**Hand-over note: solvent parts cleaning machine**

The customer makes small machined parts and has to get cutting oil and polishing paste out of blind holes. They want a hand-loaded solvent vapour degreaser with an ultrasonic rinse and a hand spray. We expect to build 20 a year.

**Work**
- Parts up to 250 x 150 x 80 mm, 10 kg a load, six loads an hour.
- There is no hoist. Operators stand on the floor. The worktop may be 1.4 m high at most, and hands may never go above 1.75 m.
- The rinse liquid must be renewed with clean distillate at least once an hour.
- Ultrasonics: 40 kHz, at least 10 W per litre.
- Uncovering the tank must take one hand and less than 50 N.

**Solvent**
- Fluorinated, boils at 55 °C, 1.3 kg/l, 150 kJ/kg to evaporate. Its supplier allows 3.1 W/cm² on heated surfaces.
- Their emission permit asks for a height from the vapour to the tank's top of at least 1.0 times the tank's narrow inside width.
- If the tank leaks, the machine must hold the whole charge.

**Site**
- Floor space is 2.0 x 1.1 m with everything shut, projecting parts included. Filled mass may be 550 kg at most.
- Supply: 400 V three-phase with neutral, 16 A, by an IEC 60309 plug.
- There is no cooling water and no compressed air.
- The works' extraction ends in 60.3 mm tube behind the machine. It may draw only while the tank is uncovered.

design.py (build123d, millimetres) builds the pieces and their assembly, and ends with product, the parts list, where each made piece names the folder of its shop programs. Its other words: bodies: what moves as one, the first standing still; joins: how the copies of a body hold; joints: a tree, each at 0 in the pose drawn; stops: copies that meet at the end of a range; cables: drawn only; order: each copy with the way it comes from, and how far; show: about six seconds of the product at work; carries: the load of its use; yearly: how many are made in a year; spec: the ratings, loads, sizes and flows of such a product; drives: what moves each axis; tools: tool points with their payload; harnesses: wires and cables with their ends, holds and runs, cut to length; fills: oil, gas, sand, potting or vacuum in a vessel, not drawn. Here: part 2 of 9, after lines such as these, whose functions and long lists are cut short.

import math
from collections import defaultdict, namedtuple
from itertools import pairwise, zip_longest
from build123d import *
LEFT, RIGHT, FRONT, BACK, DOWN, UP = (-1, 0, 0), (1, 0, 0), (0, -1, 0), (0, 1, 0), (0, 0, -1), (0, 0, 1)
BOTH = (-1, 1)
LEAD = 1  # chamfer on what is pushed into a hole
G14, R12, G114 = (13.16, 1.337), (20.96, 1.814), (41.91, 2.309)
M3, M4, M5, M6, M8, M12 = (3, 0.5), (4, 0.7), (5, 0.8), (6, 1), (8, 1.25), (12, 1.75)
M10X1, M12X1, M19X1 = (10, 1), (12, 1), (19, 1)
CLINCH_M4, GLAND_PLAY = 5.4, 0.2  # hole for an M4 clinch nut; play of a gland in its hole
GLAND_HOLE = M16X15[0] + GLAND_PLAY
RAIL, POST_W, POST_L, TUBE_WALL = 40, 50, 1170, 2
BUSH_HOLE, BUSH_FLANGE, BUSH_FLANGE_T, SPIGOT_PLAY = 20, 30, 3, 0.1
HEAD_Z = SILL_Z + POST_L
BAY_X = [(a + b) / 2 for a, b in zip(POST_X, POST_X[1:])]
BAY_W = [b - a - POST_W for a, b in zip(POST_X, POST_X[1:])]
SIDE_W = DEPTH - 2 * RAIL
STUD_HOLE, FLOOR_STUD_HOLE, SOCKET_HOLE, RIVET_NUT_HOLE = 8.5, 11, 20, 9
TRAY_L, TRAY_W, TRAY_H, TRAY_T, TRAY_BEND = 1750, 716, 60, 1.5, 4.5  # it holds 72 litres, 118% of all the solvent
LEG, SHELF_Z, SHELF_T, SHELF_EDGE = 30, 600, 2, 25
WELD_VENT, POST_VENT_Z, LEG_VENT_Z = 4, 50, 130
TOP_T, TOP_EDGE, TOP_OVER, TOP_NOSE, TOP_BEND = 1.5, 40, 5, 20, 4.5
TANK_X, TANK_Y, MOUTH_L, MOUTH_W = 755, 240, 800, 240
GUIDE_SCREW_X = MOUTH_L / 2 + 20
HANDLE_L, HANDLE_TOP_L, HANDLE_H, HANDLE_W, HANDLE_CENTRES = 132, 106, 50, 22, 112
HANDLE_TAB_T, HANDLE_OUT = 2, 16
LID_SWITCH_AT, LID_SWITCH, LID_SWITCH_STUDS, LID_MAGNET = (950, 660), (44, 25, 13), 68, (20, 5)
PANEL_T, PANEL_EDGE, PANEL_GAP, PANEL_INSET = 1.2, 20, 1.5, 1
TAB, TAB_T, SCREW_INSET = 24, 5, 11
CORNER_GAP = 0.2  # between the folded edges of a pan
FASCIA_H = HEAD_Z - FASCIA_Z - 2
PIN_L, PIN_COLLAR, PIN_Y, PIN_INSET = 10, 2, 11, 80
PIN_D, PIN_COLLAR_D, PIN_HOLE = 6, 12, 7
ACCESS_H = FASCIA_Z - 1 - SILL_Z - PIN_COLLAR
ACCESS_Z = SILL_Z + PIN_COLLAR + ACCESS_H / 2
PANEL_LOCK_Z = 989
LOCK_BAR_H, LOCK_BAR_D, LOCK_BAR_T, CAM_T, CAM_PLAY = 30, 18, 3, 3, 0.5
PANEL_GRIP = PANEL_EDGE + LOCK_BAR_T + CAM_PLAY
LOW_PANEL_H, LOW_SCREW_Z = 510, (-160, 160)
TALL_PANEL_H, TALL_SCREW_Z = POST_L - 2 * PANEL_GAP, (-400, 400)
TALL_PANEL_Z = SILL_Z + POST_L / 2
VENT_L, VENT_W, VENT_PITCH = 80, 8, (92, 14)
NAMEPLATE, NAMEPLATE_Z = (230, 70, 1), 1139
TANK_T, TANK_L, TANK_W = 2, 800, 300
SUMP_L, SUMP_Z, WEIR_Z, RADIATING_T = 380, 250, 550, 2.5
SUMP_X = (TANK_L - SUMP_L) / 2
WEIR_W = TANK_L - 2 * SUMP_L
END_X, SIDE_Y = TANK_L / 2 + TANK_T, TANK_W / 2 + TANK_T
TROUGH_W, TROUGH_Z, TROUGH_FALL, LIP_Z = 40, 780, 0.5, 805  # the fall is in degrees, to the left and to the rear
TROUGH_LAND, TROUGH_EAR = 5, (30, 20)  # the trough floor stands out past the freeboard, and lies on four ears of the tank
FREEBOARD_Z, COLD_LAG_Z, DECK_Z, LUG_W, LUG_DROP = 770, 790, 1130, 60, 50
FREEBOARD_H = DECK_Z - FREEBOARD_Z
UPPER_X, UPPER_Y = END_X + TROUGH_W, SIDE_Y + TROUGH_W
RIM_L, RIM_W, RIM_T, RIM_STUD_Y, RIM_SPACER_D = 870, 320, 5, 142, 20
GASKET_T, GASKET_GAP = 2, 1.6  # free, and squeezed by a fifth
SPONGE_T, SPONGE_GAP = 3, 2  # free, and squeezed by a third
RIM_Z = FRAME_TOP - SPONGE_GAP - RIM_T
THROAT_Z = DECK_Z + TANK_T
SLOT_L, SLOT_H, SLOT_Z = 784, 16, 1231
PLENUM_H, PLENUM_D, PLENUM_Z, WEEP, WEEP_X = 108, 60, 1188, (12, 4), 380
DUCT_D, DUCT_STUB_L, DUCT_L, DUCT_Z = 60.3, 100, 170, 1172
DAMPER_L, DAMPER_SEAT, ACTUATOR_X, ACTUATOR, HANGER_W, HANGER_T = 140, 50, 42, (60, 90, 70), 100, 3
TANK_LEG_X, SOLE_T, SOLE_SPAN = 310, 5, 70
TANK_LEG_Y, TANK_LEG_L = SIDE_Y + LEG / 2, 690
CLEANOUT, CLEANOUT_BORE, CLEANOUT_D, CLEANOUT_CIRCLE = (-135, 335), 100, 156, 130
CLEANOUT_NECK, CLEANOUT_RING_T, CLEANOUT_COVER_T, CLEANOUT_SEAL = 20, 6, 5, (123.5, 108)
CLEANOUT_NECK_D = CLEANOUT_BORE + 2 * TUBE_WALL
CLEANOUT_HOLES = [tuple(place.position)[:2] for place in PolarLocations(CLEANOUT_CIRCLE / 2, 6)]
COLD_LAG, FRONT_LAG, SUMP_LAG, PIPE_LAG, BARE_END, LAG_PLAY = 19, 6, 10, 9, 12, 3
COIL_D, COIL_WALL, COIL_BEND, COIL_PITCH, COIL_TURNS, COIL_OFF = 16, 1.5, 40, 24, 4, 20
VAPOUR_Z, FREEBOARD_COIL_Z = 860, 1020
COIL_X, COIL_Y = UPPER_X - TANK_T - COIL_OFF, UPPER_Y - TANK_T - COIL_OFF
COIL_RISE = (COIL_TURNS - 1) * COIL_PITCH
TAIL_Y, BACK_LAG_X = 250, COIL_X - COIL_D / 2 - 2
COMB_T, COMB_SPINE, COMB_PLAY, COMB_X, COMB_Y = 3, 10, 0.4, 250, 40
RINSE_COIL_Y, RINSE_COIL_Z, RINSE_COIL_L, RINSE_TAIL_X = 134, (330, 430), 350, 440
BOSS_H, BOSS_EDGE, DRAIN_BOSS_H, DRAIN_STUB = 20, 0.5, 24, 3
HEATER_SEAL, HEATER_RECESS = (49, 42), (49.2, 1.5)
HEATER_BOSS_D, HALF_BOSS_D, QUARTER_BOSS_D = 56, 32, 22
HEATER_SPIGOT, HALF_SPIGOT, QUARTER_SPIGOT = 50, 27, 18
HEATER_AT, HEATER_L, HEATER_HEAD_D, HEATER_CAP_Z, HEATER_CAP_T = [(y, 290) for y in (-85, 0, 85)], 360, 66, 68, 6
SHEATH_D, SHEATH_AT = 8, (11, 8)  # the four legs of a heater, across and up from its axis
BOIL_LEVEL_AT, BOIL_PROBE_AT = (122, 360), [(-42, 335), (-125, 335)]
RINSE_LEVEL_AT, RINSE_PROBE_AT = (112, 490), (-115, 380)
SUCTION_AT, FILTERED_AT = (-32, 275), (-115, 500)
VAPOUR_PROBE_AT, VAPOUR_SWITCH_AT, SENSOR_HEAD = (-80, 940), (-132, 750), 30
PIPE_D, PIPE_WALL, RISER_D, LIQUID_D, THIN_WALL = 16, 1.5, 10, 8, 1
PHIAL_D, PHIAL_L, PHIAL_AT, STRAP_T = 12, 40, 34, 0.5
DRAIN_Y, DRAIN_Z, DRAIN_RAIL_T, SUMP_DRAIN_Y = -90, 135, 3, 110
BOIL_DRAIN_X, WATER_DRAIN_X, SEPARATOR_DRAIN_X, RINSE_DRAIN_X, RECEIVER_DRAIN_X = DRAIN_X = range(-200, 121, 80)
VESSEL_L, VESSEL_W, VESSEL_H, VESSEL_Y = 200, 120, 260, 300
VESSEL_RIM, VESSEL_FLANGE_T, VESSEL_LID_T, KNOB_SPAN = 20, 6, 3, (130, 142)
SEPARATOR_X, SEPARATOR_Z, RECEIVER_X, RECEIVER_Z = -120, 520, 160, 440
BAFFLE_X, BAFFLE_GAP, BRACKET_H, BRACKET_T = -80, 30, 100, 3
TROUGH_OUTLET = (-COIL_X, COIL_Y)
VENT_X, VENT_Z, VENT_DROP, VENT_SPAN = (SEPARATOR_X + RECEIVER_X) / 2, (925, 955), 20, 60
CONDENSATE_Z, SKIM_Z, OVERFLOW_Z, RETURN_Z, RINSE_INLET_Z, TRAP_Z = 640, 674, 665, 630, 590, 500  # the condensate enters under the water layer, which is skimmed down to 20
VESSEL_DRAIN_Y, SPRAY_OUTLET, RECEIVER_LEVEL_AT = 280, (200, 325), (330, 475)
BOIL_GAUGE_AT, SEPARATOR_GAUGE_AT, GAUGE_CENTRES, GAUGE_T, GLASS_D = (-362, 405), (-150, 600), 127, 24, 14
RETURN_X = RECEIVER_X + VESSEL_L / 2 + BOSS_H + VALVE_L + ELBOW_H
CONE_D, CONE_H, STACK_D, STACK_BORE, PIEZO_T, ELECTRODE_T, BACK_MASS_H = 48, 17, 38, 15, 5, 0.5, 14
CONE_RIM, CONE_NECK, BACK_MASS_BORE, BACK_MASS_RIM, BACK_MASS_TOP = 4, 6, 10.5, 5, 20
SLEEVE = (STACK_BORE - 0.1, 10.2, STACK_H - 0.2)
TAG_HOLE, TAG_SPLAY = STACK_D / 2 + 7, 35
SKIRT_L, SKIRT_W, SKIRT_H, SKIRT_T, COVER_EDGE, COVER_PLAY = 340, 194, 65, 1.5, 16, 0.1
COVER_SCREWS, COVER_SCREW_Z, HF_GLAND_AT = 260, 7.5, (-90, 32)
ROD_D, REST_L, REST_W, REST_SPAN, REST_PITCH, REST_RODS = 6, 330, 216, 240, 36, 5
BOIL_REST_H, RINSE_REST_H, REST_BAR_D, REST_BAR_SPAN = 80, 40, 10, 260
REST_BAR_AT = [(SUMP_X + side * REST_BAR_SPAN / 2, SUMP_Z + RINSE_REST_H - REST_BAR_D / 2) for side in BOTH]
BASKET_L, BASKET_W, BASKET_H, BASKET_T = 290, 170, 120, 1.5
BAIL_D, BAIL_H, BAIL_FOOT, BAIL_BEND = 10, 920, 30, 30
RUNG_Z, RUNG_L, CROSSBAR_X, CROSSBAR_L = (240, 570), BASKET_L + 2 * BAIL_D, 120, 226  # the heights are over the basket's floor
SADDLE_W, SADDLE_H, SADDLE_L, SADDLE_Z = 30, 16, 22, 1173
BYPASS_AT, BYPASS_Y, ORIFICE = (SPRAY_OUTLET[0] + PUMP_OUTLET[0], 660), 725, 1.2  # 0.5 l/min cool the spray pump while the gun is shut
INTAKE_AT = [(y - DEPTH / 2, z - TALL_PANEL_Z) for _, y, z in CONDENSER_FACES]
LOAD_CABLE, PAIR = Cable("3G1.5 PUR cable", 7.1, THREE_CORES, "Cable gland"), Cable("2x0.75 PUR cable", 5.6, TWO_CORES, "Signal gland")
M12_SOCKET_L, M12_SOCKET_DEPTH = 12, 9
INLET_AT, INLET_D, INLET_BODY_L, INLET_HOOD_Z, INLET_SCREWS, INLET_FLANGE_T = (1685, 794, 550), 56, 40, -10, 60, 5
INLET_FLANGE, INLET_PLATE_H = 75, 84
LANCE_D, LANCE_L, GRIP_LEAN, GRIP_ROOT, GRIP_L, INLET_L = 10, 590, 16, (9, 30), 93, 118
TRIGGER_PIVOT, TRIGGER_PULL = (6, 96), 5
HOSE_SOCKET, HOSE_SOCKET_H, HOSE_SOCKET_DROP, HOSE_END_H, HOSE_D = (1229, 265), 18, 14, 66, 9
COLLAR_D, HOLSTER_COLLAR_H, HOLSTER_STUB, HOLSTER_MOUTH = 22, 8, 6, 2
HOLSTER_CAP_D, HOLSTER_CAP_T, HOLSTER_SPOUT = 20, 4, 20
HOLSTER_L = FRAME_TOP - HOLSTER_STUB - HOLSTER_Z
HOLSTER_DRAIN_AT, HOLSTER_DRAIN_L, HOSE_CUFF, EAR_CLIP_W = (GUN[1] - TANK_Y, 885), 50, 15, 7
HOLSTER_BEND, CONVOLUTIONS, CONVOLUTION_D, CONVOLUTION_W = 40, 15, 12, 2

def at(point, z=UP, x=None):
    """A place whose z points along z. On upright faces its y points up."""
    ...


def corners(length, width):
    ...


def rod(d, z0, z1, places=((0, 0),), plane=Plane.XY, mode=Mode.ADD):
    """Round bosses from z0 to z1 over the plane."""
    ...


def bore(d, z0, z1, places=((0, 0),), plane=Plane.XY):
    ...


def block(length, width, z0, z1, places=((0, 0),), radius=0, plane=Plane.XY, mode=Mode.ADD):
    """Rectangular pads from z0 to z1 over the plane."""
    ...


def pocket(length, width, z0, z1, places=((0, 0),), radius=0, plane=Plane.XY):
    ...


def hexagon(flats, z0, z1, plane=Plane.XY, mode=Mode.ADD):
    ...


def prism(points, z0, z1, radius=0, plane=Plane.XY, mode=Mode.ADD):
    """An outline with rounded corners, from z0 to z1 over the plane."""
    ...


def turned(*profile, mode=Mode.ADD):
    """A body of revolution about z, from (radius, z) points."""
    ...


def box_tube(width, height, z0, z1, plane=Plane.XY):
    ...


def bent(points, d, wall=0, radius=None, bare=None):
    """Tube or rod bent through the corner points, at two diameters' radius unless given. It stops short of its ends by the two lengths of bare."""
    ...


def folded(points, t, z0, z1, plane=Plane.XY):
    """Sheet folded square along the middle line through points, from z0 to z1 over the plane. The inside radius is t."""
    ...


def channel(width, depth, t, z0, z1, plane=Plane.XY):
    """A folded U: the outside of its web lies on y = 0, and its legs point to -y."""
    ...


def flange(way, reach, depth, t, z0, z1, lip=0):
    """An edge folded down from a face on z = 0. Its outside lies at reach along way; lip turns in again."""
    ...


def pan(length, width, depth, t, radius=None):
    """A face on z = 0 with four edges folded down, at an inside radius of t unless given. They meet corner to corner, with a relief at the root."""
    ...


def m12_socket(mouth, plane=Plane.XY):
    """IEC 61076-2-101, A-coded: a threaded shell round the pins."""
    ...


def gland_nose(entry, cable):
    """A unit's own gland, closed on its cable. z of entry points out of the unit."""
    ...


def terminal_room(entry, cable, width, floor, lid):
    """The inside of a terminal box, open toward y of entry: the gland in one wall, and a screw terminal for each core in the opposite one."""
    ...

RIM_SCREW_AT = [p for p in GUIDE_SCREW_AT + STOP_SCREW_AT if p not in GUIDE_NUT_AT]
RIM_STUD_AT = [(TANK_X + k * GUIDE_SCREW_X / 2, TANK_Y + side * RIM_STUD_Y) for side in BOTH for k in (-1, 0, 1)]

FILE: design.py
def make_lid_switch():
    """Through the worktop it feels the magnet in the open lid"""
    length, width, height = LID_SWITCH
    with BuildPart() as switch:
        block(LID_SWITCH_STUDS + 20, width, -TUBE_WALL, 0, radius=3)
        block(length, width, -height, 0)
        m12_socket(height + M12_SOCKET_L, Plane(at((0, 0, 0), DOWN)))
        bore(STUD_HOLE, -TUBE_WALL, 0, [(side * LID_SWITCH_STUDS / 2, 0) for side in BOTH])
    return switch.part


def make_handle_tab():
    t = HANDLE_TAB_T
    with BuildPart() as tab:
        folded([(-13, -t / 2), (HANDLE_OUT - t / 2, -t / 2), (HANDLE_OUT - t / 2, 15)], t, -HANDLE_L / 2 - 6, HANDLE_L / 2 + 6, Plane.YZ)
        bore(6.6, -t, 0, [(side * HANDLE_CENTRES / 2, 0) for side in BOTH])
    return tab.part


def make_lid_handle():
    foot, top, bar = HANDLE_L / 2, HANDLE_TOP_L / 2, 19
    with BuildPart() as handle:
        with BuildSketch(Plane.XZ) as bow:
            Polygon((-foot, 0), (bar - foot + 1, 0), (bar - top - 5, HANDLE_H - bar), (top - bar + 5, HANDLE_H - bar), (foot - bar - 1, 0), (foot, 0), (top, HANDLE_H), (-top, HANDLE_H), align=None)
            fillet(bow.vertices().group_by(Axis.Y)[-1], 12)
            fillet(bow.vertices().group_by(Axis.Y)[1], 6)
        extrude(amount=HANDLE_W / 2, both=True)
        sides = handle.faces().filter_by(Axis.Y)
        fillet([edge for edge in sides.edges() if edge.center().Z > 1], 4)
        bore(M6[0], 0, 12, [(side * HANDLE_CENTRES / 2, 0) for side in BOTH])
    return handle.part


# ---- Panels: the outer face lies on z = 0

def vents(middle, columns, rows):
    with BuildSketch(mode=Mode.PRIVATE) as slots:
        with Locations(middle), GridLocations(*VENT_PITCH, columns, rows):
            SlotOverall(VENT_L, VENT_W)
    extrude(slots.sketch, -PANEL_T, mode=Mode.SUBTRACT)


def panel_screws(bay, heights):
    return [(side * (bay / 2 - SCREW_INSET), z) for side in BOTH for z in heights]


def screwed_panel(bay, height, heights, side_folds=True):
    """Its side folds are left out where the frame's tabs lie behind the face."""
    t, width = PANEL_T, bay - 2 * PANEL_GAP
    block(width - 4 * t if side_folds else width, height - 4 * t, -t, 0)
    span = width / 2 - 2 * t if side_folds else width / 2
    for way in (FRONT, BACK):
        flange(way, height / 2, PANEL_EDGE - 2, t, -span, span)
    if side_folds:
        ends = [2 * t - height / 2, *(z + side * (TAB / 2 + 4) for z in heights for side in BOTH), height / 2 - 2 * t]
        for low, high in zip(ends[::2], ends[1::2]):
            flange(LEFT, width / 2, PANEL_EDGE - 2, t, low, high)
            flange(RIGHT, width / 2, PANEL_EDGE - 2, t, -high, -low)
    bore(6, -t, 0, panel_screws(bay, heights))


def make_left_fascia():
    with BuildPart() as panel:
        screwed_panel(BAY_W[0], FASCIA_H, [0], side_folds=False)
    return panel.part


def make_middle_fascia():
    with BuildPart() as panel:
        screwed_panel(BAY_W[1], FASCIA_H, [0], side_folds=False)
    return panel.part


def make_nameplate():
    with BuildPart() as plate:
        block(*NAMEPLATE[:2], 0, NAMEPLATE[2], radius=2)
    return plate.part


def make_pump_panel():
    with BuildPart() as panel:
        screwed_panel(BAY_W[2], LOW_PANEL_H, LOW_SCREW_Z)
    return panel.part


def make_left_side_panel():
    with BuildPart() as panel:
        screwed_panel(SIDE_W, TALL_PANEL_H, TALL_SCREW_Z)
        vents((120, 60), 3, 12)  # air for the generator
    return panel.part


def make_right_side_panel():
    with BuildPart() as panel:
        screwed_panel(SIDE_W, TALL_PANEL_H, TALL_SCREW_Z)
        vents(INTAKE_AT[0], 4, 26)  # air for the condensers
        vents(INTAKE_AT[1], 3, 16)
    return panel.part


def make_left_rear_panel():
    with BuildPart() as panel:
        screwed_panel(BAY_W[0], TALL_PANEL_H, TALL_SCREW_Z)
    return panel.part


def make_middle_rear_panel():
    with BuildPart() as panel:
        screwed_panel(BAY_W[1], TALL_PANEL_H, TALL_SCREW_Z)
        bore(DUCT_D + 6, -PANEL_T, 0, [(BAY_X[1] - TANK_X, DUCT_Z - TALL_PANEL_Z)])
    return panel.part


def make_right_rear_panel():
    """The flange of the supply's inlet lies flush in it, and its fold is left out at the inlet's plate"""
    inlet = (BAY_X[2] - INLET_AT[0], INLET_AT[2] - TALL_PANEL_Z)
    with BuildPart() as panel:
        screwed_panel(BAY_W[2], TALL_PANEL_H, TALL_SCREW_Z)
        vents((0, -345), 4, 24)  # warm air leaves here
        vents((0, 190), 4, 24)
        pocket(INLET_FLANGE + 4, INLET_FLANGE + 4, -PANEL_T, 0, [inlet], 6)
        pocket(4 * PANEL_T, INLET_PLATE_H + 8, -PANEL_EDGE, 0, [(PANEL_GAP - BAY_W[2] / 2, inlet[1])])
    return panel.part


def access_panel(bay):
    with BuildPart() as panel:
        pan(BAY_W[bay] - 2 * PANEL_GAP, ACCESS_H, PANEL_EDGE, PANEL_T)
        with BuildSketch():
            with Locations((0, PANEL_LOCK_Z - ACCESS_Z)):
                Circle(M19X1[0] / 2 + 0.15)
                Rectangle(16.3, 20, mode=Mode.INTERSECT)  # double-D hole for a 19 x 16 cam lock
        extrude(amount=-PANEL_T, mode=Mode.SUBTRACT)
    return panel.part


def make_left_access_panel():
    return access_panel(0)


def make_middle_access_panel():
    return access_panel(1)


def make_panel_pin():
    with BuildPart() as pin:
        rod(PIN_D, -PIN_L, 0)
        chamfer(pin.edges().sort_by(Axis.Z)[0], LEAD)
        rod(PIN_COLLAR_D, 0, PIN_COLLAR)
    return pin.part


def make_panel_lock():
    with BuildPart() as housing:
        rod(M19X1[0], 1 - PANEL_GRIP, 0)
        pocket(4, 20, -PANEL_GRIP, 0, [(side * 10, 0) for side in BOTH])
        turned((0, 0), (17, 0), (17, 2), (13, 5), (0, 5))
        bore(12.1, -PANEL_GRIP, 5)
        bore(16.1, 2, 5)
    return housing.part


def make_panel_lock_plug():
    with BuildPart() as plug:
        turned((0, 5), (8, 5), (8, 2), (6, 2), (6, 0.9 - PANEL_GRIP), (7.5, 0.9 - PANEL_GRIP), (7.5, -PANEL_GRIP), (0, -PANEL_GRIP))
        block(7, 7, 0.2 - PANEL_GRIP - CAM_T, -PANEL_GRIP)
        bore(M5[0], -PANEL_GRIP - CAM_T, 9 - PANEL_GRIP)
    return plug.part


def make_panel_lock_wing():
    with BuildPart() as wing:
        rod(14, 5, 10)
        prism([(-6, -5), (12, -5), (18, -10), (28, -10), (28, 10), (18, 10), (12, 5), (-6, 5)], 7, 10, 4)
    return wing.part


def cam(length, width, square):
    with BuildPart() as tongue:
        block(width, length + width / 2, -CAM_T, 0, [(0, (length - width / 2) / 2)], width / 2 - 0.5)
        pocket(square, square, -CAM_T, 0)
    return tongue.part


def make_panel_cam():
    return cam(38, 18, 7)


# ---- Spray gun: the lance points to -y

GRIP = Plane((*GRIP_ROOT, 0), x_dir=UP, z_dir=(math.sin(math.radians(GRIP_LEAN)), math.cos(math.radians(GRIP_LEAN)), 0))


def make_gun_body():
    with BuildPart() as body:
        prism([(-10, 20), (10, 20), (16, 40), (16, 84), (-20, 84), (-19, 38)], -12, 12, 6)
        fillet(body.faces().filter_by(Axis.Z).edges(), 5)
        rod(18, 0, GRIP_L, plane=GRIP)
        block(46, 7, -7, 7, [(10, 113.5)], 3)  # guard over the valve cap
        rod(16, 12, 24, plane=Plane.ZX)
        hexagon(19, 0, 14, Plane.ZX)
        bore(LANCE_D, 0, 12, plane=Plane.ZX)
        bore(6, 0, 36, plane=Plane.ZX)
        bore(6, 0, 11, [(33, 0)], Plane.YZ)
        bore(6, 2, GRIP_L, plane=GRIP)
    return body.part


def make_gun_valve_cap():
    with BuildPart() as cap:
        prism([(-10, 84), (14, 84), (21.5, 110), (-4, 110)], -8, 8, 2)
        bore(5.1, -8, 8, [TRIGGER_PIVOT])
    return cap.part


def make_gun_trigger():
    with BuildPart() as trigger:
        prism([(12, 90), (12, 100), (-11, 106), (-28, 93), (-31, 74), (-24, 74), (-22, 89), (-10, 97)], -10, 10, 2)
        pocket(40, 40, -8.2, 8.2, [(4, 100)])
        rod(5, -10, 10, [TRIGGER_PIVOT])
    return trigger.part


def make_trigger_grip():
    with BuildPart() as grip:
        prism([(-22.5, 74), (-33, 74), (-39, 38), (-33, 18), (-18, 18), (-25, 38)], -10, 10, 4)
        fillet(grip.faces().filter_by(Axis.Z).edges(), 3)
    return grip.part


def make_lance():
    with BuildPart() as lance:
        turned((3, 12), (LANCE_D / 2, 12), (LANCE_D / 2, 20 - LANCE_L), (6, 18 - LANCE_L), (6, 4 - LANCE_L), (4, -LANCE_L), (1.2, -LANCE_L), (1.2, 6 - LANCE_L), (3, 8 - LANCE_L))
    return lance.part


def make_gun_inlet():
    """The inlet tube, with the hose's swivel nut and ferrule."""
    with BuildPart() as inlet:
        rod(8, 0, 76)
        hexagon(12, 52, 60)
        hexagon(14, 72, 86)
        rod(11, 86, INLET_L)
        bore(6, 0, INLET_L)
    return inlet.part


def make_hose_end():
    with BuildPart() as end:
        rod(G14[0], -11, 16)
        hexagon(19, 0, 7)
        hexagon(19, 12, 30)
        rod(12, 30, HOSE_END_H)
        bore(6, -11, HOSE_END_H)
    return end.part


def make_hose_socket():
    with BuildPart() as socket:
        rod(COLLAR_D, 0, HOSE_SOCKET_H)
        rod(QUARTER_SPIGOT - SPIGOT_PLAY, -HOSE_SOCKET_DROP, 0)
        bore(G14[0], -HOSE_SOCKET_DROP, HOSE_SOCKET_H)  # G1/4 port at each end
    return socket.part


def make_holster_collar():
    inside = PIPE_D / 2 - PIPE_WALL
    with BuildPart() as collar:
        turned((inside, -TOP_T - HOLSTER_STUB), (PIPE_D / 2, -TOP_T - HOLSTER_STUB), (PIPE_D / 2, 0), (COLLAR_D / 2, 0), (COLLAR_D / 2, HOLSTER_COLLAR_H),
               (inside + HOLSTER_MOUTH, HOLSTER_COLLAR_H), (inside, HOLSTER_COLLAR_H - HOLSTER_MOUTH))
    return collar.part


def make_holster_tube():
    return straight_pipe(HOLSTER_L)


def make_holster_cap():
    """The lance stands on it, and drips through its spout"""
    with BuildPart() as cap:
        rod(HOLSTER_CAP_D, -HOLSTER_CAP_T, 0)
        rod(LIQUID_D, -HOLSTER_CAP_T - HOLSTER_SPOUT, 0)
        bore(LIQUID_D - 2 * THIN_WALL, -HOLSTER_CAP_T - HOLSTER_SPOUT, 0)
    return cap.part


def make_holster_drain():
    return straight_pipe(HOLSTER_DRAIN_L, LIQUID_D, THIN_WALL)


def make_holster_hose():
    """It is convoluted between two plain cuffs, so that it bends without a kink, and is pushed on after the worktop"""
    way = pipe_corners("holster")
    bend = Plane.XZ.shift_origin(moved(way[1], (-1, 0, 1), HOLSTER_BEND))
    with BuildPart() as tube:
        bent(way, LIQUID_D + 2 * THIN_WALL, THIN_WALL, HOLSTER_BEND)
        for place in PolarLocations(HOLSTER_BEND, CONVOLUTIONS, -45 / CONVOLUTIONS, -90).local_locations:
            with BuildSketch(Plane(bend.location * place * Rot(90, 0, 0))):
                Circle(CONVOLUTION_D / 2)
                Circle((LIQUID_D + THIN_WALL) / 2, mode=Mode.SUBTRACT)
            extrude(amount=CONVOLUTION_W / 2, both=True)  # the folds are drawn solid
    return tube.part


def make_ear_clip():
    hose = LIQUID_D + 2 * THIN_WALL
    with BuildPart() as clip:
        rod(hose + 2 * STRAP_T, 0, EAR_CLIP_W)
        block(3, 4, 0, EAR_CLIP_W, [(hose / 2 + 1.5, 0)], 1)
        bore(hose, 0, EAR_CLIP_W)
    return clip.part


# ---- Tank. Upright plates are drawn as seen from the front or the right, with y as the height over the floor

def gauge_ports(x, y):
    return [(x, y + side * GAUGE_CENTRES / 2) for side in BOTH]


def trough_level(x, y):
    """The height of the trough's floor."""
    return TROUGH_Z + (x - y) * math.tan(math.radians(TROUGH_FALL))


def tank_side(y):
    """It closes both sumps, and is notched under the weir. Its two ears set the trough floor at its fall."""
    x, low, notch = WEIR_W / 2 - TANK_T, SUMP_Z - RADIATING_T, WEIR_Z - 2 * TANK_T
    prism([(-END_X, low), (-x, low), (-x, notch), (x, notch), (x, low), (END_X, low), (END_X, LIP_Z), (-END_X, LIP_Z)], 0, TANK_T)
    for side in BOTH:
        root, end = ((side * reach, trough_level(side * reach, y) - TANK_T) for reach in (END_X, END_X + TROUGH_EAR[0]))
        prism([root, end, (end[0], end[1] - TROUGH_EAR[1] / 4), (root[0], root[1] - TROUGH_EAR[1])], 0, TANK_T)
    bore(REST_BAR_D + 2 * SPIGOT_PLAY, 0, TANK_T, REST_BAR_AT)


def make_tank_front():
    with BuildPart() as plate:
        tank_side(-TANK_W / 2)
        bore(CLEANOUT_BORE, 0, TANK_T, [CLEANOUT])
        bore(QUARTER_SPIGOT, 0, TANK_T, gauge_ports(*BOIL_GAUGE_AT))
    return plate.part


def make_tank_back():
    with BuildPart() as plate:
        tank_side(SIDE_Y)
        bore(HALF_SPIGOT, 0, TANK_T, [(RETURN_X, RINSE_INLET_Z)])
    return plate.part


def make_boil_sump():
    """End wall, floor and weir wall in one fold; the origin lies on the middle of the floor."""
    t, x, wall = TANK_T, (SUMP_L + TANK_T) / 2, Plane.YZ.shift_origin((0, 0, -SUMP_Z))
    with BuildPart() as sump:
        folded([(-x, LIP_Z - SUMP_Z), (-x, -t / 2), (x, -t / 2), (x, WEIR_Z - t - SUMP_Z)], t, -TANK_W / 2, TANK_W / 2, Plane.XZ)
        bore(HEATER_SPIGOT, -SUMP_L, -x + t, HEATER_AT, wall)
        bore(HALF_SPIGOT, -SUMP_L, -x + t, [BOIL_LEVEL_AT], wall)
        bore(QUARTER_SPIGOT, -SUMP_L, -x + t, BOIL_PROBE_AT, wall)
        bore(PIPE_D - 2 * PIPE_WALL, -t, 0, [(BOIL_DRAIN_X + SUMP_X, SUMP_DRAIN_Y)])
    return sump.part


def make_weir():
    t, x = TANK_T, (WEIR_W - TANK_T) / 2
    with BuildPart() as weir:
        folded([(-WEIR_W / 2, -t / 2), (x, -t / 2), (x, SUMP_Z - WEIR_Z)], t, -TANK_W / 2, TANK_W / 2, Plane.XZ)
    return weir.part


def make_radiating_floor():
    with BuildPart() as floor:
        block(SUMP_L + 2 * TANK_T, TANK_W, -RADIATING_T, 0)
        bore(PIPE_D - 2 * PIPE_WALL, -RADIATING_T, 0, [(RINSE_DRAIN_X - SUMP_X, SUMP_DRAIN_Y)])
    return floor.part


def make_rinse_end_wall():
    with BuildPart() as plate:
        block(TANK_W, LIP_Z - SUMP_Z, 0, TANK_T, [(0, (LIP_Z + SUMP_Z) / 2)])
        bore(HALF_SPIGOT, 0, TANK_T, [SUCTION_AT, FILTERED_AT, RINSE_LEVEL_AT])
        bore(QUARTER_SPIGOT, 0, TANK_T, [RINSE_PROBE_AT, VAPOUR_SWITCH_AT])
        bore(COIL_D + SPIGOT_PLAY, 0, TANK_T, [(RINSE_COIL_Y, z) for z in RINSE_COIL_Z])
    return plate.part


def trough_half(side):
    """An L that is pushed against two walls of the tank, so that it needs no fit. The two are butt welded at two corners."""
    x, y, end, wall = UPPER_X + TROUGH_LAND, UPPER_Y + TROUGH_LAND, END_X + SPIGOT_PLAY / 2, SIDE_Y + SPIGOT_PLAY / 2
    outline = [(-x, -y), (x, -y), (x, wall), (end, wall), (end, -wall), (-x, -wall)]
    prism([(side * u, side * v) for u, v in outline], -TANK_T, 0)


def make_trough_front():
    with BuildPart() as half:
        trough_half(1)
    return half.part


def make_trough_floor():
    """It lies aslant, so that the condensate runs to its outlet."""
    with BuildPart() as half:
        trough_half(-1)
        bore(PIPE_D + SPIGOT_PLAY, -TANK_T, 0, [TROUGH_OUTLET])
    return half.part


def make_freeboard_wall():
    """It stands on the trough floor: its lower edge follows the fall, and runs level through the two bends."""
    bend = 2 * TANK_T
    low = {side: trough_level(-side * (UPPER_X - TANK_T), -UPPER_Y) - FREEBOARD_Z for side in BOTH}
    with BuildPart() as wall:
        channel(2 * UPPER_X, 2 * UPPER_Y - TANK_T, TANK_T, 0, FREEBOARD_H)
        prism([(bend - UPPER_X, 0), (UPPER_X - bend, 0), (UPPER_X - bend, low[1]), (bend - UPPER_X, low[-1])], 0, TANK_T, plane=Plane.XZ, mode=Mode.SUBTRACT)
        for side in BOTH:
            rear = trough_level(-side * (UPPER_X - TANK_T), UPPER_Y) - FREEBOARD_Z
            prism([(0, 0), (0, low[side]), (-bend, low[side]), (-2 * UPPER_Y, rear), (-2 * UPPER_Y, 0)], side * (UPPER_X - bend), side * UPPER_X, plane=Plane.YZ, mode=Mode.SUBTRACT)
        for side, d, (y, z) in zip(BOTH, (LIQUID_D - 2 * THIN_WALL, QUARTER_SPIGOT), (HOLSTER_DRAIN_AT, VAPOUR_PROBE_AT)):
            bore(d, 0, side * UPPER_X, [(-UPPER_Y - y, z - FREEBOARD_Z)], Plane.YZ)
    return wall.part

def freeboard_sheet(width, t, x=0):
    block(width, DECK_Z - COLD_LAG_Z, 0, t, [(x, (DECK_Z + COLD_LAG_Z) / 2)])


def make_freeboard_back():
    with BuildPart() as plate:
        prism([*((side * UPPER_X, trough_level(side * UPPER_X, UPPER_Y - TANK_T)) for side in BOTH), (UPPER_X, DECK_Z), (-UPPER_X, DECK_Z)], 0, TANK_T)
        bore(LIQUID_D - 2 * THIN_WALL, 0, TANK_T, [(VENT_X, z) for z in VENT_Z])
        bore(COIL_D + SPIGOT_PLAY, 0, TANK_T, [(side * COIL_X, z - side * COIL_RISE / 2) for z in (VAPOUR_Z, FREEBOARD_COIL_Z) for side in BOTH])
    return plate.part


def make_tank_deck():
    with BuildPart() as ring:
        block(2 * UPPER_X, 2 * UPPER_Y, 0, TANK_T)
        pocket(MOUTH_L, MOUTH_W, 0, TANK_T, radius=TANK_T)
    return ring.part


def make_lifting_lug():
    with BuildPart() as lug:
        prism([(-LUG_W / 2, -LUG_DROP), (LUG_W / 2, -LUG_DROP), (LUG_W / 2, 30), (12, 55), (-12, 55), (-LUG_W / 2, 30)], 0, SOLE_T, 4)
        bore(22, 0, SOLE_T, [(0, 28)])
    return lug.part


def make_throat_wall():
    with BuildPart() as wall:
        channel(MOUTH_L + 2 * TANK_T, MOUTH_W + TANK_T, TANK_T, 0, RIM_Z - THROAT_Z)
    return wall.part


def make_throat_back():
    with BuildPart() as plate:
        block(MOUTH_L + 2 * TANK_T, RIM_Z - THROAT_Z, 0, TANK_T, [(0, (RIM_Z + THROAT_Z) / 2)])
        pocket(SLOT_L, SLOT_H, 0, TANK_T, [(0, SLOT_Z)], 2)  # rim extraction slot
        pocket(*WEEP, 0, TANK_T, [(side * WEEP_X, PLENUM_Z + TRAY_T + (WEEP[1] - PLENUM_H) / 2) for side in BOTH], 1)  # the plenum drains back into the tank
    return plate.part


def make_rim_flange():
    frame = Plane((-TANK_X, -TANK_Y, 0))
    with BuildPart() as ring:
        block(RIM_L, RIM_W, 0, RIM_T, radius=5)
        pocket(MOUTH_L, MOUTH_W, 0, RIM_T, radius=TANK_T)
        bore(M5[0], 0, RIM_T, RIM_SCREW_AT, frame)
        bore(STUD_HOLE, 0, RIM_T, RIM_STUD_AT, frame)
    return ring.part


def make_rim_gasket():
    """The screws and studs round it draw the worktop down on spacers, which also keep it in place."""
    with BuildPart() as ring:
        block(2 * GUIDE_SCREW_X - RIM_SPACER_D, 2 * RIM_STUD_Y - RIM_SPACER_D, 0, SPONGE_T, radius=10)
        pocket(MOUTH_L, MOUTH_W, 0, SPONGE_T, radius=TANK_T)
    return ring.part


def make_extraction_plenum():
    with BuildPart() as plenum:
        pan(MOUTH_L, PLENUM_H, PLENUM_D, TRAY_T)  # the welds that shut its corners are left out
        bore(DUCT_D - 2 * TUBE_WALL, -TRAY_T, 0, [(0, DUCT_Z - PLENUM_Z)])
    return plenum.part


def make_duct_stub():
    return straight_pipe(DUCT_STUB_L, DUCT_D, TUBE_WALL)


def make_extraction_duct():
    return straight_pipe(DUCT_L, DUCT_D, TUBE_WALL)


def make_duct_coupling():
    """It lets the duct come off before the tank is lifted out."""
    with BuildPart() as coupling:
        rod(DUCT_D + 8, -30, 30)
        block(16, 24, -26, 26, [(DUCT_D / 2 + 9, 0)], 3)
        rod(10, -18, 0, [(DUCT_D / 2 + 10, side * 14) for side in BOTH], Plane.XZ)  # heads of the two clamping screws
        bore(DUCT_D, -30, 30)
    return coupling.part


DAMPER_ENTRY = at((ACTUATOR_X + ACTUATOR[0], 0, 15), RIGHT)


def make_damper_body():
    """With its seat and its rotary solenoid. A spring shuts it unless the machine is on and the lid is open."""
    with BuildPart() as body:
        rod(DUCT_D, -DAMPER_L / 2, DAMPER_L / 2)
        rod(DUCT_D + 12, -12, 12)
        rod(24, 0, ACTUATOR_X, plane=Plane.YZ)
        block(*ACTUATOR[1:], ACTUATOR_X, ACTUATOR_X + ACTUATOR[0], radius=8, plane=Plane.YZ)
        gland_nose(DAMPER_ENTRY, PAIR)
        bore(DAMPER_SEAT, -DAMPER_L / 2, DAMPER_L / 2)
        for side in BOTH:
            bore(DUCT_D - 2 * TUBE_WALL, side * 6, side * DAMPER_L / 2)
        bore(6.1, -DUCT_D / 2, ACTUATOR_X + 10, plane=Plane.YZ)
    return body.part


def make_damper_disc():
    with BuildPart() as disc:
        Sphere(DAMPER_SEAT / 2 - 0.05)
        block(DUCT_D, DUCT_D, -2, 2, mode=Mode.INTERSECT)
        rod(6, 0.5 - DUCT_D / 2, ACTUATOR_X + 9.5, plane=Plane.YZ)
    return disc.part


def make_duct_hanger():
    with BuildPart() as hanger:
        block(HANGER_W, HEAD_Z - DUCT_Z + HANGER_W / 2, 0, HANGER_T, [(0, (HEAD_Z - DUCT_Z - HANGER_W / 2) / 2)], 2)
        bore(DUCT_D + 2, 0, HANGER_T, [(0, 1)])
    return hanger.part


def make_tank_leg():
    with BuildPart() as leg:
        box_tube(LEG, LEG, 0, TANK_LEG_L)
        bore(WELD_VENT, 0, LEG, [(0, LEG_VENT_Z)], Plane.XZ)
    return leg.part


def make_leg_cap():
    with BuildPart() as cap:
        block(LEG - TUBE_WALL, LEG - TUBE_WALL, 0, TANK_T, radius=TUBE_WALL)
    return cap.part


def make_leg_sole():
    with BuildPart() as sole:
        block(SOLE_SPAN + 30, 44, 0, SOLE_T, radius=5)
        bore(FLOOR_STUD_HOLE, 0, SOLE_T, [(side * SOLE_SPAN / 2, 0) for side in BOTH])
    return sole.part


def boss(d, spigot, thread, recess=None):
    """A weld boss: its seat lies on z = BOSS_H, its spigot in the wall's hole."""
    with BuildPart() as socket:
        rod(d, 0, BOSS_H)
        chamfer(socket.edges().sort_by(Axis.Z)[-1], BOSS_EDGE)
        rod(spigot - SPIGOT_PLAY, -TANK_T, 0)
        bore(thread[0], -TANK_T, BOSS_H)
        if recess:
            bore(recess[0], BOSS_H - recess[1], BOSS_H)
    return socket.part


def make_heater_boss():
    return boss(HEATER_BOSS_D, HEATER_SPIGOT, G114, HEATER_RECESS)  # G1 1/4 port; the recess keeps its gasket from creeping out


def make_pipe_boss():
    return boss(HALF_BOSS_D, HALF_SPIGOT, R12)  # Rp1/2 port


def make_probe_boss():
    return boss(QUARTER_BOSS_D, QUARTER_SPIGOT, G14)  # G1/4 port


def make_drain_boss():
    """An Rp1/2 port in front of the drain rail, and a weld stub for the pipe behind it."""
    spigot, inside = (HALF_SPIGOT - SPIGOT_PLAY) / 2, PIPE_D / 2 - PIPE_WALL
    with BuildPart() as socket:
        turned((R12[0] / 2, DRAIN_BOSS_H), (HALF_BOSS_D / 2, DRAIN_BOSS_H), (HALF_BOSS_D / 2, 0), (spigot, 0), (spigot, -DRAIN_RAIL_T - DRAIN_STUB), (inside, -DRAIN_RAIL_T - DRAIN_STUB), (inside, 0), (R12[0] / 2, 0))
    return socket.part


def make_heater_gasket():
    return ring_of(*HEATER_SEAL, GASKET_T)


def make_cleanout_neck():
    return straight_pipe(CLEANOUT_NECK, CLEANOUT_NECK_D, TUBE_WALL)


def cleanout_disc(t, hole, opening=0):
    with BuildPart() as disc:
        rod(CLEANOUT_D, 0, t)
        if opening:
            bore(opening, 0, t)
        bore(hole, 0, t, CLEANOUT_HOLES)
    return disc.part


def make_cleanout_ring():
    return cleanout_disc(CLEANOUT_RING_T, M6[0], CLEANOUT_BORE)


def make_cleanout_gasket():
    """The six bolts centre it, and press it with 13 N/mm2."""
    return ring_of(*CLEANOUT_SEAL, GASKET_T)


def make_cleanout_cover():
    return cleanout_disc(CLEANOUT_COVER_T, 7)


def coil_corners():
    """The lower half of a coil, from its outlet to the middle of a rear run; it rises one pitch along each rear run."""
    levels = [k * COIL_PITCH - COIL_RISE / 2 for k in range(COIL_TURNS // 2)]
    turns = [(x, y, z) for z in levels for x, y in ((COIL_X, COIL_Y), (COIL_X, -COIL_Y), (-COIL_X, -COIL_Y), (-COIL_X, COIL_Y))]
    return [(COIL_X, TAIL_Y, levels[0]), *turns[1:], (0, COIL_Y, 0)]


def make_coil_half():
    """Two of these, one turned over, are butt welded into a coil: a whole one is longer than a tube of 6 m."""
    with BuildPart() as coil:
        bent(coil_corners(), COIL_D, COIL_WALL, COIL_BEND)
    return coil.part


def comb(seats):
    """It has a seat for each turn of a coil. The tips of its teeth, on x = 0, are welded to the wall."""
    reach, seat = COIL_OFF + COIL_D / 2 + COMB_SPINE, COIL_D + COMB_PLAY
    with BuildPart() as clip:
        with BuildSketch():
            Rectangle(reach, (seats + 1) * COIL_PITCH - seat, align=(Align.MIN, Align.CENTER))
            fillet(vertices().group_by(Axis.X)[-1], COMB_SPINE)
            with GridLocations(0, COIL_PITCH, 1, seats):
                SlotCenterToCenter(2 * COIL_OFF, seat, mode=Mode.SUBTRACT)
        extrude(amount=COMB_T / 2, both=True)
    return clip.part


def make_coil_clip():
    return comb(COIL_TURNS)


def make_rear_coil_clip():
    return comb(COIL_TURNS - 1)


def make_rinse_coil():
    return pipe("rinse coil", COIL_D, COIL_WALL)


# ---- Water separator and receiver

def vessel_shell(side, floor):
    """Its web is the back; the plate that faces the tank closes it. Overflow and vent lie on the side of the other vessel."""
    channel(VESSEL_L, VESSEL_W - TANK_T, TANK_T, 0, VESSEL_H, Plane((0, VESSEL_W / 2, 0)))
    bore(PIPE_D - 2 * PIPE_WALL, 0, side * VESSEL_L, [(0, OVERFLOW_Z - floor)], Plane.YZ)
    bore(LIQUID_D - 2 * THIN_WALL, 0, side * VESSEL_L, [(-side * VENT_SPAN / 2, VESSEL_H - VENT_DROP)], Plane.YZ)


def make_separator_shell():
    with BuildPart() as shell:
        vessel_shell(1, SEPARATOR_Z)
        bore(PIPE_D - 2 * PIPE_WALL, -VESSEL_L, 0, [(0, CONDENSATE_Z - SEPARATOR_Z)], Plane.YZ)
        bore(COIL_D + SPIGOT_PLAY, -VESSEL_W, 0, [(x - TANK_X - SEPARATOR_X, z - SEPARATOR_Z) for x, _, z in COOLER_TAILS], Plane.XZ)
        bore(QUARTER_SPIGOT, -VESSEL_W, 0, gauge_ports(SEPARATOR_GAUGE_AT[0] - SEPARATOR_X, SEPARATOR_GAUGE_AT[1] - SEPARATOR_Z), Plane.XZ)
    return shell.part


def make_receiver_shell():
    with BuildPart() as shell:
        vessel_shell(-1, RECEIVER_Z)
        bore(HALF_SPIGOT, 0, VESSEL_L, [(0, RETURN_Z - RECEIVER_Z), (RECEIVER_LEVEL_AT[0] - VESSEL_Y, RECEIVER_LEVEL_AT[1] - RECEIVER_Z)], Plane.YZ)
        bore(QUARTER_SPIGOT, -VESSEL_W, 0, [(BYPASS_AT[0] - RECEIVER_X, BYPASS_AT[1] - RECEIVER_Z)], Plane.XZ)
    return shell.part


def make_vessel_front():
    with BuildPart() as plate:
        block(VESSEL_L, VESSEL_H, -TANK_T, 0, [(0, VESSEL_H / 2)])
    return plate.part


BAFFLE_H = VESSEL_H - BAFFLE_GAP - 10


def make_separator_front():
    """The baffle's edge comes through its slot, and is welded tight from outside."""
    with BuildPart() as plate:
        block(VESSEL_L, VESSEL_H, -TANK_T, 0, [(0, VESSEL_H / 2)])
        pocket(TANK_T + CORNER_GAP, BAFFLE_H + CORNER_GAP, -TANK_T, 0, [(BAFFLE_X - SEPARATOR_X + (TANK_T + CORNER_GAP) / 2, BAFFLE_GAP + BAFFLE_H / 2)])
    return plate.part


def make_separator_coil():
    """It cools the distillate by about 18 C, so that the water comes out of it."""
    return pipe("separator coil", COIL_D, COIL_WALL)


def make_separator_floor():
    with BuildPart() as floor:
        block(VESSEL_L + 6, VESSEL_W + 6, -TANK_T, 0, radius=3)
        bore(PIPE_D - 2 * PIPE_WALL, -TANK_T, 0, [(x - SEPARATOR_X, VESSEL_DRAIN_Y - VESSEL_Y) for x in (WATER_DRAIN_X, SEPARATOR_DRAIN_X)])
    return floor.part


def make_receiver_floor():
    with BuildPart() as floor:
        block(VESSEL_L + 6, VESSEL_W + 6, -TANK_T, 0, radius=3)
        bore(PIPE_D - 2 * PIPE_WALL, -TANK_T, 0, [(RECEIVER_DRAIN_X - RECEIVER_X, VESSEL_DRAIN_Y - VESSEL_Y)])
        bore(HALF_SPIGOT, -TANK_T, 0, [(SPRAY_OUTLET[0] - RECEIVER_X, SPRAY_OUTLET[1] - VESSEL_Y)])
    return floor.part


def make_separator_baffle():
    """Solvent passes under it; the water stays on the inlet side."""
    with BuildPart() as baffle:
        block(VESSEL_W - TANK_T, BAFFLE_H, 0, TANK_T, [(-TANK_T / 2, BAFFLE_H / 2)])
    return baffle.part


def make_water_standpipe():
    return straight_pipe(STANDPIPE_L)


def vessel_top(t, hole, open_middle=True):
    with BuildPart() as plate:
        block(VESSEL_L + 2 * VESSEL_RIM, VESSEL_W + 2 * VESSEL_RIM, 0, t, radius=8)
        if open_middle:
            pocket(VESSEL_L - 2 * TANK_T, VESSEL_W - 2 * TANK_T, 0, t, radius=3)
        bore(hole, 0, t, corners(*KNOB_SPAN))
    return plate.part


def make_vessel_flange():
    return vessel_top(VESSEL_FLANGE_T, M6[0])


def make_vessel_gasket():
    return vessel_top(SPONGE_T, 7)


def make_vessel_lid():
    return vessel_top(VESSEL_LID_T, 7, open_middle=False)


def make_star_knob():
    with BuildPart() as knob:
        with BuildSketch(Plane.XY.offset(10)):
            Circle(16)
            with PolarLocations(19, 6):
                Circle(6, mode=Mode.SUBTRACT)
        extrude(amount=10)
        rod(14, 0, 10)
        rod(M6[0], -14, 0)
    return knob.part


def make_vessel_bracket():
    reach = VESSEL_Y - VESSEL_W / 2 - SIDE_Y
    with BuildPart() as rib:
        block(reach, BRACKET_H, -BRACKET_T, 0, [(reach / 2, 0)])
    return rib.part


def make_drain_rail():
    with BuildPart() as rail:
        channel(2 * TANK_LEG_X - LEG, DRAIN_Y + TANK_LEG_Y + 10, DRAIN_RAIL_T, -25, 25)
        bore(HALF_SPIGOT, 0, DRAIN_RAIL_T, [(x, 0) for x in DRAIN_X], Plane.XZ)
    return rail.part


# ---- Transducers: z runs down from the radiating floor

def make_transducer_cone():
    with BuildPart() as cone:
        turned((0, 0), (CONE_D / 2, 0), (CONE_D / 2, CONE_RIM), (STACK_D / 2, CONE_H - CONE_NECK), (STACK_D / 2, CONE_H), (0, CONE_H))
        bore(M10X1[0], 0, CONE_H)
    return cone.part


def make_piezo_ring():
    return ring_of(STACK_D, STACK_BORE, PIEZO_T)


def make_electrode():
    with BuildPart() as electrode:
        rod(STACK_D, 0, ELECTRODE_T)
        block(14, 7, 0, ELECTRODE_T, [(STACK_D / 2 + 4, 0)], 2)  # solder tag
        bore(STACK_BORE, 0, ELECTRODE_T)
        bore(2.5, 0, ELECTRODE_T, [(TAG_HOLE, 0)])
    return electrode.part


def make_insulating_sleeve():
    return ring_of(*SLEEVE)


def make_back_mass():
    """It is of steel, and high enough to spread the bolt's preload to the rim of the rings."""
    with BuildPart() as mass:
        turned((0, 0), (STACK_D / 2, 0), (STACK_D / 2, BACK_MASS_RIM), (BACK_MASS_TOP / 2, BACK_MASS_H), (0, BACK_MASS_H))
        bore(BACK_MASS_BORE, 0, BACK_MASS_H)
    return mass.part


COVER_SCREW_AT = [(side * COVER_SCREWS / 2, COVER_SCREW_Z) for side in BOTH]


def make_transducer_skirt():
    """With its front and its cover it shuts in the live stacks."""
    with BuildPart() as skirt:
        channel(SKIRT_L, SKIRT_W - SKIRT_T, SKIRT_T, 0, SKIRT_H)
        bore(CLINCH_M4, 0, SKIRT_T, COVER_SCREW_AT, Plane.XZ)
        bore(GLAND_HOLE, 0, SKIRT_T, [HF_GLAND_AT], Plane.XZ)
    return skirt.part


def make_skirt_front():
    with BuildPart() as plate:
        block(SKIRT_L, SKIRT_H, -SKIRT_T, 0, [(0, SKIRT_H / 2)])
        bore(CLINCH_M4, -SKIRT_T, 0, COVER_SCREW_AT)
    return plate.part


def make_transducer_cover():
    with BuildPart() as cover:
        pan(SKIRT_L + 4 * SKIRT_T, SKIRT_W + 2 * SKIRT_T + COVER_PLAY, COVER_EDGE + SKIRT_T, SKIRT_T)
        bore(4.5, -SKIRT_W, SKIRT_W, [(x, -z - 2 * SKIRT_T) for x, z in COVER_SCREW_AT], Plane.XZ)
    return cover.part


# ---- Lagging: the sheets are drawn like the plates that they are glued to

def end_lagging(d, place):
    with BuildPart() as sheet:
        freeboard_sheet(2 * UPPER_Y, COLD_LAG)
        pocket(LUG_W, 2 * LUG_DROP, 0, COLD_LAG, [(0, DECK_Z)])
        bore(d, 0, COLD_LAG, [place])
    return sheet.part


def make_left_lagging():
    return end_lagging(QUARTER_BOSS_D + LAG_PLAY, (-VAPOUR_PROBE_AT[0], VAPOUR_PROBE_AT[1]))


def make_right_lagging():
    return end_lagging(LIQUID_D + 2 * LAG_PLAY, HOLSTER_DRAIN_AT)


def make_front_lagging():
    with BuildPart() as sheet:
        freeboard_sheet(2 * UPPER_X, FRONT_LAG)
    return sheet.part


def make_back_lagging():
    """It lies between the tails of the coils, and is slotted for the vents."""
    with BuildPart() as sheet:
        freeboard_sheet(2 * BACK_LAG_X, COLD_LAG)
        pocket(LIQUID_D + LAG_PLAY, 2 * (VENT_Z[1] + LIQUID_D - FREEBOARD_Z), 0, COLD_LAG, [(VENT_X, FREEBOARD_Z)], 4)
    return sheet.part


def tail_lagging(side, room):
    """From the back lagging out over the corner. It is notched for the coils' tails, with room above the upper one."""
    edge, notch = UPPER_X + COLD_LAG, COIL_D + LAG_PLAY
    with BuildPart() as strip:
        freeboard_sheet(edge - BACK_LAG_X, COLD_LAG, side * (edge + BACK_LAG_X) / 2)
        for z, more in ((VAPOUR_Z, 0), (FREEBOARD_COIL_Z, room)):
            pocket(2 * notch, notch + more, 0, COLD_LAG, [(side * (COIL_X - notch / 2), z + (more - side * COIL_RISE) / 2)], COIL_D / 2)
    return strip.part


def make_inlet_lagging():
    return tail_lagging(-1, 0)


def make_outlet_lagging():
    return tail_lagging(1, PHIAL_D)


def sump_sheet(left, right):
    block(right - left, WEIR_Z - SUMP_Z, 0, SUMP_LAG, [((left + right) / 2, (WEIR_Z + SUMP_Z) / 2)])


def make_sump_end_lagging():
    with BuildPart() as sheet:
        sump_sheet(-SIDE_Y, SIDE_Y)
        bore(HEATER_BOSS_D + LAG_PLAY, 0, SUMP_LAG, HEATER_AT)
        bore(HALF_BOSS_D + LAG_PLAY, 0, SUMP_LAG, [BOIL_LEVEL_AT])
        bore(QUARTER_BOSS_D + LAG_PLAY, 0, SUMP_LAG, BOIL_PROBE_AT)
    return sheet.part


def make_sump_corner_lagging():
    with BuildPart() as sheet:
        sump_sheet(-END_X, -TANK_LEG_X - LEG / 2)
    return sheet.part


def make_gauge_lagging():
    with BuildPart() as sheet:
        sump_sheet(-END_X, -TANK_LEG_X - LEG / 2)
        bore(QUARTER_BOSS_D + LAG_PLAY, 0, SUMP_LAG, gauge_ports(*BOIL_GAUGE_AT))
    return sheet.part


def make_sump_back_lagging():
    with BuildPart() as sheet:
        sump_sheet(LEG / 2 - TANK_LEG_X, -WEIR_W / 2)
    return sheet.part


def make_sump_front_lagging():
    with BuildPart() as sheet:
        sump_sheet(LEG / 2 - TANK_LEG_X, -WEIR_W / 2)
        bore(CLEANOUT_NECK_D + LAG_PLAY, 0, SUMP_LAG, [CLEANOUT])
        pocket(CLEANOUT_NECK_D + LAG_PLAY, 2 * (CLEANOUT[1] - SUMP_Z), 0, SUMP_LAG, [(CLEANOUT[0], SUMP_Z)])
    return sheet.part


def make_sump_floor_lagging():
    """It is slit from its edge to the drain."""
    x = BOIL_DRAIN_X + SUMP_X
    with BuildPart() as sheet:
        block(SUMP_L, TANK_W, -SUMP_LAG, 0)
        bore(PIPE_D + LAG_PLAY, -SUMP_LAG, 0, [(x, SUMP_DRAIN_Y)])
        pocket(SUMP_L, PIPE_D / 2, -SUMP_LAG, 0, [(x + SUMP_L / 2, SUMP_DRAIN_Y)])
    return sheet.part


def make_pipe_lagging(name, first=BARE_END, last=BARE_END):
    """It is opened round the brazed line; its glued slit is left out"""
    with BuildPart() as sleeve:
        bent(pipe_corners(name), COIL_D + 2 * PIPE_LAG, PIPE_LAG, 2 * COIL_D, (first, last))
    return sleeve.part


# ---- Work rests and basket

def hoop_corners(height):
    y, z = REST_W / 2, height - ROD_D / 2
    return [(0, -y, 0), (0, -y, z), (0, y, z), (0, y, 0)]


def make_boil_rest_hoop():
    with BuildPart() as hoop:
        bent(hoop_corners(BOIL_REST_H), ROD_D)
    return hoop.part


def round_bar(d, length):
    with BuildPart() as bar:
        rod(d, -length / 2, length / 2)
    return bar.part


def make_rest_rod():
    return round_bar(ROD_D, REST_L)


def make_rest_cross_rod():
    return round_bar(ROD_D, REST_W)


def make_rest_bar():
    """Two of them, welded through the tank's walls, carry the rinse rest clear of the radiating floor."""
    return round_bar(REST_BAR_D, 2 * SIDE_Y)


def make_basket():
    with BuildPart() as basket:
        pan(BASKET_L, BASKET_W, BASKET_H, BASKET_T)
        pocket(8, 40, -BASKET_T, 0, GridLocations(14, 48, 19, 3).local_locations)
        pocket(8, BASKET_H - 40, -BASKET_W, BASKET_W, [(14 * k, -BASKET_H / 2) for k in range(-9, 10)], plane=Plane.XZ)
        pocket(8, BASKET_H - 40, -BASKET_L, BASKET_L, [(side * 14 * k, -BASKET_H / 2) for k in range(1, 6) for side in BOTH], plane=Plane.YZ)
    return basket.part


def bail_corners():
    x = (BASKET_L + BAIL_D) / 2
    return [(-x, 0, BAIL_FOOT), (-x, 0, BAIL_H), (x, 0, BAIL_H), (x, 0, BAIL_FOOT)]


def make_basket_bail():
    """Its top is in reach just inside the tank's mouth, and stays under the shut lid in either sump."""
    with BuildPart() as bail:
        bent(bail_corners(), BAIL_D, radius=BAIL_BEND)
    return bail.part


def make_bail_rung():
    """The basket is drawn up hand over hand: by the lower rung it clears the worktop with the hands at 1.51 m."""
    return round_bar(BAIL_D, RUNG_L)


def make_bail_crossbar():
    """Laid in the saddles, the upper pair hangs the basket in the vapour, and the lower pair in the cold freeboard."""
    return round_bar(BAIL_D, CROSSBAR_L)


def make_basket_saddle():
    with BuildPart() as saddle:
        channel(SADDLE_W, SADDLE_H, TANK_T, -SADDLE_L / 2, SADDLE_L / 2)
    return saddle.part


# ---- Heaters, sensors, valves and fittings: the thread points to -z from the shoulder, or from the port's face if it is a taper

HEATER_ENTRY = at((0, HEATER_HEAD_D / 2 - 3, 44), BACK, LEFT)


def make_immersion_heater():
    with BuildPart() as heater:
        rod(G114[0], -18, 0)
        hexagon(55, 0, 14)
        rod(HEATER_HEAD_D, 14, HEATER_CAP_Z)
        terminal_room(HEATER_ENTRY, LOAD_CABLE, 32, 10, HEATER_CAP_Z - HEATER_ENTRY.position.Z)
        for x, y in ((SHEATH_AT[0], side * SHEATH_AT[1]) for side in BOTH):
            bent([(-x, y, -17), (-x, y, -HEATER_L), (x, y, -HEATER_L), (x, y, -17)], SHEATH_D, radius=10)
    return heater.part


def make_heater_cap():
    with BuildPart() as cap:
        rod(HEATER_HEAD_D, 0, HEATER_CAP_T)
        fillet(cap.edges().sort_by(Axis.Z)[-1], 4)
    return cap.part
